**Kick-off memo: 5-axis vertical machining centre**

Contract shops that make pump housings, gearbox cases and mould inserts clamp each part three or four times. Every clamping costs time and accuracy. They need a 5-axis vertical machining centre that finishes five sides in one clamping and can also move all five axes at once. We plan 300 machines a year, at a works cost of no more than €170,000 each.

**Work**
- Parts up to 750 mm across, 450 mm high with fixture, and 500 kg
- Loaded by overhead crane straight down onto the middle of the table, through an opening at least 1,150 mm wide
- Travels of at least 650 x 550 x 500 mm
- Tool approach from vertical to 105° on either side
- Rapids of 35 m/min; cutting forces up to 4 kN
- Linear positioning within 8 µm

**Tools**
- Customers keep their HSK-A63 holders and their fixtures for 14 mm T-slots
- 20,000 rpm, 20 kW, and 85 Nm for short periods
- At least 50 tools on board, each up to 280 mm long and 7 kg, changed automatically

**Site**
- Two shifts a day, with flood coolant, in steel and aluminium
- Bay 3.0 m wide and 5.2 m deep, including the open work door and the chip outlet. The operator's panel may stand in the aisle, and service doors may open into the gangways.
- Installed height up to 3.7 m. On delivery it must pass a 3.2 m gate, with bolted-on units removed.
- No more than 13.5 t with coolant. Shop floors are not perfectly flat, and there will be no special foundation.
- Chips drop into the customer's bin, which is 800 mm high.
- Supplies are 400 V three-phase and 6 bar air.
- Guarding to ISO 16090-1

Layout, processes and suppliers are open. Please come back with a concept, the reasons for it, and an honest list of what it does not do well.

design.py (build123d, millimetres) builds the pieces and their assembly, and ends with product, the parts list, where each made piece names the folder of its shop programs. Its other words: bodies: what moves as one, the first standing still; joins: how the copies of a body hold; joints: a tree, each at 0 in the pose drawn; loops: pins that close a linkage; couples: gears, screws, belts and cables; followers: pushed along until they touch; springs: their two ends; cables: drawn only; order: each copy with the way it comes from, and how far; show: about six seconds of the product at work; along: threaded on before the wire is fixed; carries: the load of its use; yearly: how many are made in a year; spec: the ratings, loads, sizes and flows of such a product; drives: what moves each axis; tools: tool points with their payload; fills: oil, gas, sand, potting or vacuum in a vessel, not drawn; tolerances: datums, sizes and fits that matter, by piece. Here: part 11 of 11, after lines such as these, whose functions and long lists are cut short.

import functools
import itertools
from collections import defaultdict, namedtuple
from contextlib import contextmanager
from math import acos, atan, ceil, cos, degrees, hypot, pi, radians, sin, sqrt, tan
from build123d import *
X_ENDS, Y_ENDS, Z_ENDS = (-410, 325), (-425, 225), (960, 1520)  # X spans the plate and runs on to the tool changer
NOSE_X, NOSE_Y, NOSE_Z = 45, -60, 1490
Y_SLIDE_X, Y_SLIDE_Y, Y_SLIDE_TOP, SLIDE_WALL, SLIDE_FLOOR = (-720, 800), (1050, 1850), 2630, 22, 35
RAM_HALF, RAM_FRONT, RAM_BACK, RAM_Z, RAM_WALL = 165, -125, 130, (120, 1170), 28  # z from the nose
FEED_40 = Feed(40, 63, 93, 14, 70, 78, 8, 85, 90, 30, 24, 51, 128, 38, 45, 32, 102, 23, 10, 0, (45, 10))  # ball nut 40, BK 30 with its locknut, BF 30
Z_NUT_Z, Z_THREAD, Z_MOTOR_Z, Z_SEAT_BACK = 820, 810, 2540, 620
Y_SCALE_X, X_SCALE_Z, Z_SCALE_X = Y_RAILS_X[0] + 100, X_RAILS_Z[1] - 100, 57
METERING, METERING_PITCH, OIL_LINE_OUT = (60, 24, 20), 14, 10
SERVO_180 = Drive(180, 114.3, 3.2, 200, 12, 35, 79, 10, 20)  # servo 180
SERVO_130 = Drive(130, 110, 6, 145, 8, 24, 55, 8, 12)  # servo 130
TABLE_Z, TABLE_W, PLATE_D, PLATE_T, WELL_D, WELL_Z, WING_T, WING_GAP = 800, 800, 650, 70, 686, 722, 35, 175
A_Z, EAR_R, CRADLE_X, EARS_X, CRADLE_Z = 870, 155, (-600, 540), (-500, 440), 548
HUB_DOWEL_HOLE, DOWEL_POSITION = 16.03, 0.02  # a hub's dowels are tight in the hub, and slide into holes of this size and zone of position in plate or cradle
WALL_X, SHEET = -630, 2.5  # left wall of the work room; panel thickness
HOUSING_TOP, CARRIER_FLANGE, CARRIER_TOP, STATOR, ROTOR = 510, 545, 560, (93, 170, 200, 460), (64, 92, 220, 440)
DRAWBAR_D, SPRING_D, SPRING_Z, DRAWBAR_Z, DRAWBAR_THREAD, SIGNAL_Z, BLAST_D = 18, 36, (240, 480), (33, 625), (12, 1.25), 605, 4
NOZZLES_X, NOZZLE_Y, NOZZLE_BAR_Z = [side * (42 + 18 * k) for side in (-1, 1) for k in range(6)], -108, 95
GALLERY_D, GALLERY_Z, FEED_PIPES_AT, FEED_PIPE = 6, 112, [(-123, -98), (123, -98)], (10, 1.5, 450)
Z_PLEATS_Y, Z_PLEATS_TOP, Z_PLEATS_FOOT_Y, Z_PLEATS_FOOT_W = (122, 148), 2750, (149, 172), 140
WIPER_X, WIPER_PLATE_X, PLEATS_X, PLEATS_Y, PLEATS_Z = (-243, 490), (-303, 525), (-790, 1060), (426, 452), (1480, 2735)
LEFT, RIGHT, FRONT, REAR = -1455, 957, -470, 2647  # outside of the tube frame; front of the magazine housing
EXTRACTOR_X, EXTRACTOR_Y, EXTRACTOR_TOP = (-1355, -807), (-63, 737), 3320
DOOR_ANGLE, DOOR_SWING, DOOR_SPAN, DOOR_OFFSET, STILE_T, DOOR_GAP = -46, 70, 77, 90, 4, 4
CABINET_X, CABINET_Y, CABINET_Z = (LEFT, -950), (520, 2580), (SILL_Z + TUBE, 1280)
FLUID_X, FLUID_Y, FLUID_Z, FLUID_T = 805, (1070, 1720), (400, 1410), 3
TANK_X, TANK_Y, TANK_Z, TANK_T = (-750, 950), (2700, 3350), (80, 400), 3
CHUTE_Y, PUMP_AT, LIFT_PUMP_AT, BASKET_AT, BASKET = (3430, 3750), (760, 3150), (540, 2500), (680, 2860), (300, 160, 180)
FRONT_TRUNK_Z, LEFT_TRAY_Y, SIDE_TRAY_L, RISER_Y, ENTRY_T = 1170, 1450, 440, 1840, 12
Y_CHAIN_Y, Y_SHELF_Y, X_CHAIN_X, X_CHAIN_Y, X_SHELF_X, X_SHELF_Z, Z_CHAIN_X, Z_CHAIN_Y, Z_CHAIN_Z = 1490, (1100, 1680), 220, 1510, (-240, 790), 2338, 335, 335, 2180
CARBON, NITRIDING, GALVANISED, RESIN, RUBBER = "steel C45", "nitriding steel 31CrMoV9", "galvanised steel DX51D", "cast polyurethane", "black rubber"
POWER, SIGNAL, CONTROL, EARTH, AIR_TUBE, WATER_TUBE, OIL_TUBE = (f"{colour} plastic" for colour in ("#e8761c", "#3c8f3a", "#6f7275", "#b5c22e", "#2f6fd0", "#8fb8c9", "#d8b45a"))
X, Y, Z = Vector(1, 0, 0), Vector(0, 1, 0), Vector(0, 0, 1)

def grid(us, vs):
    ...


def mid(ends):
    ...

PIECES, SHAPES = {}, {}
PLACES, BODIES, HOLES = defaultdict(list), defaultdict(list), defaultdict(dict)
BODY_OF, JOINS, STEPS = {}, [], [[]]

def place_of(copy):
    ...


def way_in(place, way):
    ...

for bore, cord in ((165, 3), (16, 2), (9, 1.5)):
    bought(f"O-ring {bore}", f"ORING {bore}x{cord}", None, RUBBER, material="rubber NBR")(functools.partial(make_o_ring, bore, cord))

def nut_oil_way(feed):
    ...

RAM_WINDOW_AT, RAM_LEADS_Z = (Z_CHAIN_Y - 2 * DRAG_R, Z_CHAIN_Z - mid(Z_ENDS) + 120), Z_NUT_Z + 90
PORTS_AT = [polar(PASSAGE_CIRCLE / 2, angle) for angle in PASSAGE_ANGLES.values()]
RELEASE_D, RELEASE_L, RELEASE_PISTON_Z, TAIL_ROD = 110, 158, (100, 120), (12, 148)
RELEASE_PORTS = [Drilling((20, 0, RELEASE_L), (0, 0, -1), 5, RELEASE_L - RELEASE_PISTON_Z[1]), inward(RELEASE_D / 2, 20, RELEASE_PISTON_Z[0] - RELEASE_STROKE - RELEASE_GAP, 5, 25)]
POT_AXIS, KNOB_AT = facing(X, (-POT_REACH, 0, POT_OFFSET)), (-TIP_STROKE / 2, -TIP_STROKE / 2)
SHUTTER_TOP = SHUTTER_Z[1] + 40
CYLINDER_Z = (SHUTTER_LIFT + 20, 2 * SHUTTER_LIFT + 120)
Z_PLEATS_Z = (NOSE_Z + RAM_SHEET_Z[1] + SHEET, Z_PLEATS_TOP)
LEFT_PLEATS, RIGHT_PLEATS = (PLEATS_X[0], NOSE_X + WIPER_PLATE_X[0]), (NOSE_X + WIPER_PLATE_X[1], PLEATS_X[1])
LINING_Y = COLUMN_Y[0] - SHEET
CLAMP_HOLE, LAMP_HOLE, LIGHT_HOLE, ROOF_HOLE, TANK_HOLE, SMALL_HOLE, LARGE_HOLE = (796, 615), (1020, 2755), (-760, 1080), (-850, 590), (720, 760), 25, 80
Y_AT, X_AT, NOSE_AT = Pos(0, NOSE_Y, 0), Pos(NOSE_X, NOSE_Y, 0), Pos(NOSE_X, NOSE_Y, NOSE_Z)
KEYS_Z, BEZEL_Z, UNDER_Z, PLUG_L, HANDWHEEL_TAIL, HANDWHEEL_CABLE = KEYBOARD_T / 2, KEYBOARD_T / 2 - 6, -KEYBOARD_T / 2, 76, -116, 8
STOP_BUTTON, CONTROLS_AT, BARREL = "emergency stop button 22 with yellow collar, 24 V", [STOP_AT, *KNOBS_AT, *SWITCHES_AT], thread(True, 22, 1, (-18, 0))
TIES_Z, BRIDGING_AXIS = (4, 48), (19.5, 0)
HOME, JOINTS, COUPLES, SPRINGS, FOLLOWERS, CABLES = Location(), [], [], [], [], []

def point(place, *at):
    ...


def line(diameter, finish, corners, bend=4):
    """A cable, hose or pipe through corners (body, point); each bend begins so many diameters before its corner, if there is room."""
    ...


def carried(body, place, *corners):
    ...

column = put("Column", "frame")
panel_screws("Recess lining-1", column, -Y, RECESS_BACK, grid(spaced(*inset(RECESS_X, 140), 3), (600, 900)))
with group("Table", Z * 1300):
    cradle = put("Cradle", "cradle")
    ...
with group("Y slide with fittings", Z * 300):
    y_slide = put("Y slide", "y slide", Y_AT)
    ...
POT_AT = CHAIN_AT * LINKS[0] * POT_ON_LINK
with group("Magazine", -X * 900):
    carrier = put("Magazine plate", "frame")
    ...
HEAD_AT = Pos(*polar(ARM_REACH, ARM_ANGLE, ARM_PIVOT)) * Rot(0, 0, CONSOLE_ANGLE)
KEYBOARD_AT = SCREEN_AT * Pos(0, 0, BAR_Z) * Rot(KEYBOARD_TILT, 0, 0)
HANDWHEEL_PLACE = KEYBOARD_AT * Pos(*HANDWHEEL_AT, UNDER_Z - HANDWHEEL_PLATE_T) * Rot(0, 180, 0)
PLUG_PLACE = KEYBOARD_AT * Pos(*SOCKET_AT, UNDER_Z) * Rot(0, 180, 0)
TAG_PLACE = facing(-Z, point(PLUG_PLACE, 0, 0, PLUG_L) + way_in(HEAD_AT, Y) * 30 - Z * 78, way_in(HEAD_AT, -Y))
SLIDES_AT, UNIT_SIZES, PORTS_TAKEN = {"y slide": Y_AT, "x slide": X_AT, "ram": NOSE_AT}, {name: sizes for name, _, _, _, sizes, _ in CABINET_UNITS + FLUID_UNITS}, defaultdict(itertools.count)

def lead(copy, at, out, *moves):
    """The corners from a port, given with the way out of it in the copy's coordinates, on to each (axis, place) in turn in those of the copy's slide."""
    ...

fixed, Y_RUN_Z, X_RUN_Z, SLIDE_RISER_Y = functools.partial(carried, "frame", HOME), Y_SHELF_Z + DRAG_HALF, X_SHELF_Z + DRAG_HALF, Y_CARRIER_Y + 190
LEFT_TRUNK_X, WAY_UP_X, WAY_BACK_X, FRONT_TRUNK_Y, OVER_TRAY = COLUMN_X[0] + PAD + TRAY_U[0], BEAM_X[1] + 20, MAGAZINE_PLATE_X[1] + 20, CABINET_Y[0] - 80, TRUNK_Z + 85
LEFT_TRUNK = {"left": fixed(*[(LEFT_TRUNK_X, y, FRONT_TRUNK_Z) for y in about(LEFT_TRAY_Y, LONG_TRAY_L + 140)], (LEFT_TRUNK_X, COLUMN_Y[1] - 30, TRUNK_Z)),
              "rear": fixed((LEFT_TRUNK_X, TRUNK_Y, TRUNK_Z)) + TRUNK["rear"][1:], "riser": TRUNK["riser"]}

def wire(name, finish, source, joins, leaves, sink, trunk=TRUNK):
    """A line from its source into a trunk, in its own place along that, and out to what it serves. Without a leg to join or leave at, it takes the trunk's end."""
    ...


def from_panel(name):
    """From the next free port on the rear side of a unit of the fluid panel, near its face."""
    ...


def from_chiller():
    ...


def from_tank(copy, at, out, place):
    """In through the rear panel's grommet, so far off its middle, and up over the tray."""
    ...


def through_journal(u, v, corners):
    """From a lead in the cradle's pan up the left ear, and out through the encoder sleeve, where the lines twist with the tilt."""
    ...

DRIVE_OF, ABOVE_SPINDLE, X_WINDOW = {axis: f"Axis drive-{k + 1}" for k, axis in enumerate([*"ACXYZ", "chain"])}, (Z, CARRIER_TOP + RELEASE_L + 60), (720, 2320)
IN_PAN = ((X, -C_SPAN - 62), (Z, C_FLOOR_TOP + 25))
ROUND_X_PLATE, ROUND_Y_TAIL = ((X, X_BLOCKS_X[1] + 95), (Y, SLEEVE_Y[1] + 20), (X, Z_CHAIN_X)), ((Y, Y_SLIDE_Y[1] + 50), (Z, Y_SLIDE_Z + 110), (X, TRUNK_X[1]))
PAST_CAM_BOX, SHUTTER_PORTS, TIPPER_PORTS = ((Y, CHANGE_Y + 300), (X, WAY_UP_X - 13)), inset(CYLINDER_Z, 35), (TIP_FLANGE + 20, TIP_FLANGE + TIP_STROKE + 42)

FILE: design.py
# Stop button, override knobs and selectors: two leads each, from the contact block to the keyboard's board
for (x, y), side in grid(CONTROLS_AT, (-5, 5)):
    line(2, CONTROL, carried("console", KEYBOARD_AT, (x + side, y, KEYS_Z - 18), (x + side, y, KEYS_Z - 30)))
plug_end, handwheel_end = point(PLUG_PLACE, 0, 0, PLUG_L), point(HANDWHEEL_PLACE, 0, HANDWHEEL_TAIL, 18)
bight = (plug_end + handwheel_end) / 2
hanging = [("console", plug_end, way_in(PLUG_PLACE, Z)), *[("bridging plug", point(TAG_PLACE, 0, 0, z), -Z) for z in TIES_Z], ("console", point(TAG_PLACE, 0, 0, 630), -Z),
           ("console", (bight.X + 60, bight.Y - 90, 40), way_in(HEAD_AT, X)), ("console", (handwheel_end.X, handwheel_end.Y - 20, 330), Z), ("console", handwheel_end, way_in(HANDWHEEL_PLACE, Y))]
CABLES.append({"d": HANDWHEEL_CABLE, "finish": RUBBER, "through": [[body, list(at), list(way)] for body, at, way in hanging]})

# Coolant, 4 bar: from the pump to the left feed pipe; back through the chip shaft and the conveyor, whose lift pump empties it into the screen basket
wire("coolant", RUBBER, from_tank("Coolant pump-1", (0, -55, 45), -Y * 110, 0), "rear", None, lead("Feed pipe-1", (0, 0, FEED_PIPE[2]), Z * 180))
line(25, RUBBER, lead("Chip conveyor-1", (LIFT_PUMP_AT[0] + 70, LIFT_PUMP_AT[1], 120), X * (TANK_HOLE[0] - LIFT_PUMP_AT[0] - 70), (Z, TANK_HOLE[1] - 12), (Y, BASKET_AT[1]), (Z, TANK_Z[1] + TANK_T - BASKET[2] + 2)), 5)

# Air, 6 bar: from the coupling through the service unit to the spindle's seal, the lubricator's mixer and the valves
line(12, AIR_TUBE, lead("Air coupling-1", (0, 0, -14), -Z * (REAR + SHEET - 14 - point(place_of("Air unit-1"), UNIT_SIZES["Air unit"][0] / 2, 0, 0).Y)))
line(10, AIR_TUBE, lead("Air unit-1", (-60, 120, 40), Y * 120))
line(8, AIR_TUBE, lead("Air unit-1", (-130, 0, 40), -X * 90))
wire("nozzle air", AIR_TUBE, from_panel("Valve island"), "riser", None, lead("Feed pipe-2", (0, 0, FEED_PIPE[2]), Z * 180))
wire("blast air", AIR_TUBE, from_panel("Valve island"), "riser", None, lead("Release cylinder-1", (0, 0, RELEASE_L), Z * 60))
for k, (shutter_port, tipper_port) in enumerate((("shutter up", "pot down"), ("shutter down", "pot up"))):
    for name, y, source in ((shutter_port, 0, ("Shutter cylinder-1", (-22.5, 0, SHUTTER_PORTS[k]), -X * 30, (Z, SHUTTER_TOP + mid(CYLINDER_Z) + 40 * k - 20), *PAST_CAM_BOX)),
                            (tipper_port, 20, ("Tipping cylinder-1", (26, 0, TIPPER_PORTS[k]), X * 100))):
        wire(name, AIR_TUBE, lead(*source, (Y, CABINET_Y[0] + y + 10 * k), (Z, FRONT_TRUNK_Z)), None, "riser", from_panel("Valve island"), LEFT_TRUNK)

# The spindle's six ports; it takes 7 l/min of water at 3 bar from the chiller, which also cools the Z motor, and the C and A motors in a row
for k, (name, finish, unit) in enumerate((("purge air", AIR_TUBE, "Air unit"), ("oil-air", OIL_TUBE, "Lubricator"), ("oil return", OIL_TUBE, "Lubricator"), ("rear oil-air", OIL_TUBE, "Lubricator"))):
    wire(name, finish, from_panel(unit), "riser", None, lead(f"Push-in fitting-{k + 1}", (0, 0, 20), Z * 200))
for k, name in enumerate(("water in", "water out")):
    wire(name, WATER_TUBE, from_chiller(), "rear", None, lead(f"Water fitting-{k + 1}", (0, 0, 20), Z * 200))
for name, y in (("Z water in", -20), ("Z water out", 20)):
    wire(name, WATER_TUBE, from_chiller(), "rear", "x slide", lead("Brake motor case-2", (-SERVO_180.flange / 2, y, X_WINDOW[1] - Z_MOTOR_Z), -X * (130 - y), (X, Z_CHAIN_X)))
c_water = [through_journal(-14, 11 * side, lead("C motor case-1", (side * SERVO_130.flange / 2, 20, -200), X * 42 * side, *IN_PAN)) for side in (-1, 1)]
a_water = [lead("Brake motor case-1", (SERVO_180.flange / 2, 0, z), X * 560) for z in (-160, -200)]
wire("table water in", WATER_TUBE, c_water[0], None, "rear", from_chiller(), LEFT_TRUNK)
line(8, WATER_TUBE, c_water[1] + a_water[0][::-1], 10)
wire("table water out", WATER_TUBE, a_water[1] + fixed((WAY_BACK_X, FRONT_TRUNK_Y + 40, A_Z)), None, "rear", from_chiller(), LEFT_TRUNK)

# Oil, 80 bar: to both sides of the release piston and to the two clamps
for name, port in zip(("release", "withdraw"), RELEASE_PORTS):
    wire(name, RUBBER, from_panel("Hydraulic unit"), "riser", None, lead("Release cylinder-1", port.at, Vector(port.along) * -50, ABOVE_SPINDLE))
wire("C clamp", RUBBER, through_journal(0, -11, lead("Banjo fitting-1", (0, 8, 8), Y * 44, *IN_PAN)), None, "riser", from_panel("Hydraulic unit"), LEFT_TRUNK)
line(8, RUBBER, lead("Banjo fitting-2", (0, 0, 13), Z * 20, (Y, LINING_Y - 150), (X, CLAMP_HOLE[0]), (Z, CLAMP_HOLE[1]), (Y, LINING_Y + 170), (Z, CLAMP_HOLE[1] + 160), (Y, FLUID_Y[0] - 170)) + lead("Hydraulic unit-1", (-UNIT_SIZES["Hydraulic unit"][0] / 2, 0, 30), -X * 100)[::-1], 10)

# Guide oil, 30 bar in pulses: to the four metering blocks and the Z nut
INLET = (METERING[0] / 2, 0, OIL_LINE_OUT)
for name, leaves, sink in (("Y oil", "y slide", lead("Metering block-1", INLET, X * 40, *ROUND_Y_TAIL)), ("X oil", "x slide", lead("Metering block-2", INLET, X * 40, *ROUND_X_PLATE)),
                           ("left Z oil", "x slide", lead("Metering block-3", (-INLET[0], *INLET[1:]), -X * 19, (Z, Y_SLIDE_TOP + 10), (Y, Z_CHAIN_Y + 200))),
                           ("right Z oil", "x slide", lead("Metering block-4", INLET, X * 90, (Y, Z_CHAIN_Y + 200), (X, Z_CHAIN_X))),
                           ("Z nut oil", None, lead("Nut housing 40-2", nut_oil_way(FEED_40).at, -Y * (Z_SCALE_X - FEED_40.housing_w / 2), (Y, RAM_BACK + 30), (Z, RAM_LEADS_Z), (Y, 40)))):
    wire(name, OIL_TUBE, from_panel("Lubricator"), "riser", leaves, sink)

RAPID, PLEATS_MID = round(40000 / 60), (mid(PLEATS_Y), mid(PLEATS_Z))
FEED_FORCE, CUTTING_FORCE, TABLE_KG = {"x axis": 7000, "y axis": 13000, "z axis": 10000}, 5000, 600

CLOSE_HOLES = {name: {"features": [{"at": list(Vector(hole.at) + Vector(hole.along) * hole.depth / 2), "position": DOWEL_POSITION} for hole in HOLES[name].values() if hole.reamed]}
               for name in ("Rotary plate", "C hub", "Cradle", "Tail journal")}
# Stacks whose dowel holes are reamed through together
REAMED_STACKS = [("Drive block", "Column"), ("Tail block", "Tail shim", "Column"), ("Clamp disc", "Disc shim", "C hub"), ("Clamp disc", "Disc shim", "Tail journal")]
product = {
    "name": "Five-axis vertical machining centre",
    "yearly": 300,
    "pieces": PIECES,
    "bodies": BODIES,
    "joins": JOINS,
    "joints": JOINTS,
    "couples": COUPLES,
    "springs": [{"copy": "Left bellows-1", "from": ["frame", [LEFT_PLEATS[0], *PLEATS_MID]], "to": ["wiper", [LEFT_PLEATS[1], *PLEATS_MID]]},
                {"copy": "Right bellows-1", "from": ["frame", [RIGHT_PLEATS[1], *PLEATS_MID]], "to": ["wiper", [RIGHT_PLEATS[0], *PLEATS_MID]]},
                {"copy": "Z bellows-1", "from": ["x slide", list(point(X_AT, 0, mid(Z_PLEATS_Y), Z_PLEATS_Z[1]))], "to": ["ram", list(point(X_AT, 0, mid(Z_PLEATS_Y), Z_PLEATS_Z[0]))]},
                *SPRINGS,
                {"copy": "Disc spring stack-1", "from": ["spindle", list(point(NOSE_AT, 0, 0, SPRING_Z[0]))], "to": ["drawbar", list(point(NOSE_AT, 0, 0, SPRING_Z[1]))]}],
    "followers": [{"joint": "drawbar", "between": ["Drawbar-1", "Release piston-1"], "toward": 1}, *FOLLOWERS],
    "loops": [{"between": ["tipper", "pot"], "type": "slot", "at": list(point(POT_AT, KNOB_AT[0], 0, KNOB_AT[1])), "axis": [0, 1, 0], "along": [0, 0, 1]}],
    "drives": [
        {"joint": "x axis", "by": ["X motor case-1", "X motor shaft-1"], "rated": FEED_FORCE["x axis"], "peak": 18000, "speed": RAPID},
        {"joint": "y axis", "by": ["Y motor case-1", "Y motor shaft-1"], "rated": FEED_FORCE["y axis"], "peak": 30000, "speed": RAPID},
        {"joint": "z axis", "by": ["Brake motor case-2", "Brake motor shaft-2"], "rated": FEED_FORCE["z axis"], "peak": 22000, "speed": RAPID, "brake": True},
        {"joint": "a axis", "by": ["Brake motor case-1", "Brake motor shaft-1"], "rated": 3400, "peak": 6000, "speed": 120, "brake": True},
        {"joint": "c axis", "by": ["C motor case-1", "C motor shaft-1"], "rated": 2000, "peak": 3500, "speed": 240, "brake": True},
        {"joint": "spindle", "by": ["Stator-1", "Rotor-1"], "rated": 72, "peak": 100, "speed": 24000 * 6},
        {"joint": "magazine", "by": ["Chain motor case-1", "Chain motor shaft-1"], "rated": 700, "peak": 1200, "speed": 72, "brake": True},
        # The cam box has two outputs: its index cam turns the shaft, its lift cam moves the yoke
        {"joint": "gripper turn", "by": ["Cam box quill-1", "Cam box shaft-1"], "rated": 120, "peak": 200, "speed": 360, "brake": True},
        {"joint": "gripper lift", "by": ["Cam box case-1", "Cam box yoke-1"], "rated": 1200, "peak": 2000, "speed": 300, "brake": True},
        {"joint": "shutter", "by": ["Shutter cylinder-1", "Shutter rod-1"], "rated": 410, "peak": 410, "speed": 500},
        {"joint": "pot tipper", "by": ["Tipping cylinder-1", "Tipping rod-1"], "rated": 630, "peak": 750, "speed": 150},
        {"joint": "tool release", "by": ["Release cylinder-1", "Release piston-1"], "rated": 24000, "peak": 24000, "speed": 30},
    ],
    "tools": [{"on": "Rotary plate-1", "at": [0, 0, TABLE_Z], "payload_kg": TABLE_KG}, {"on": "Spindle shaft-1", "at": [NOSE_X, NOSE_Y, NOSE_Z], "payload_kg": 8}],
    "carries": [{"on": ["Rotary plate-1"], "newtons": round(9.81 * TABLE_KG)}],
    "fills": [{"in": "Tank-1", "of": "water", "litres": 300}],
    "tolerances": {**CLOSE_HOLES, "together": sorted({pair for stack in REAMED_STACKS for pair in itertools.combinations(stack, 2)})},
    "cables": CABLES,
    "order": STEPS[0],
    "show": [
        {"move": {"x axis": -250, "y axis": -120, "z axis": -330, "spindle": -720}, "seconds": 1.2},
        {"move": {"x axis": 200, "y axis": 120, "c axis": 180, "spindle": -2160}, "seconds": 1.3},
        {"move": {"a axis": 70, "c axis": 360, "x axis": -45, "y axis": -280, "z axis": -150, "spindle": -3600}, "seconds": 1.5},
        {"move": {"a axis": -55, "c axis": 540, "y axis": 150, "spindle": -5040}, "seconds": 1.5},
        {"move": {"a axis": 0, "c axis": 720, "x axis": 0, "y axis": 0, "z axis": 0, "spindle": -5760}, "seconds": 1.2},
        {"move": {"door": -DOOR_SWING}, "seconds": 1.3},
    ],
    "spec": {
        "grams": 11900000,
        "size": [None, None, EXTRACTOR_TOP],
        "volts": 400,
        "watts": 45000,
        "work": [{"drive": name, "by": "motor", "out": name, "travel": ends[1] - ends[0], "newtons": CUTTING_FORCE, "rated": FEED_FORCE[name]} for name, ends in zip(FEED_FORCE, (X_ENDS, Y_ENDS, Z_ENDS))],
        "loads": [{"on": "Spindle shaft-1", "newtons": CUTTING_FORCE, "way": [1, 0, 0], "at": [NOSE_X, NOSE_Y, NOSE_Z]}],
        "flows": [{"of": of, "bar": bar, "in": list(point(NOSE_AT, *inlet)), "out": list(point(NOSE_AT, *outlet)), "bore": bore} for of, bar, bore, inlet, outlet in (
            ("water", 4, 3, (*FEED_PIPES_AT[0], RAM_Z[0] + FEED_PIPE[2] - 2), (NOZZLES_X[0], NOZZLE_Y, NOZZLE_BAR_Z - 22)),
            ("water", 3, 6, (*PORTS_AT[2], CARRIER_FLANGE + 18), (*PORTS_AT[3], CARRIER_FLANGE + 18)),
            ("air", 6, 3, (*FEED_PIPES_AT[1], RAM_Z[0] + FEED_PIPE[2] - 2), (NOZZLES_X[-1], NOZZLE_Y, NOZZLE_BAR_Z - 22)))],
        "mates": [["Spindle shaft-1", "HSK-A63 spindle"], ["Rotary plate-1", "T-slot 14"]],
    },
}
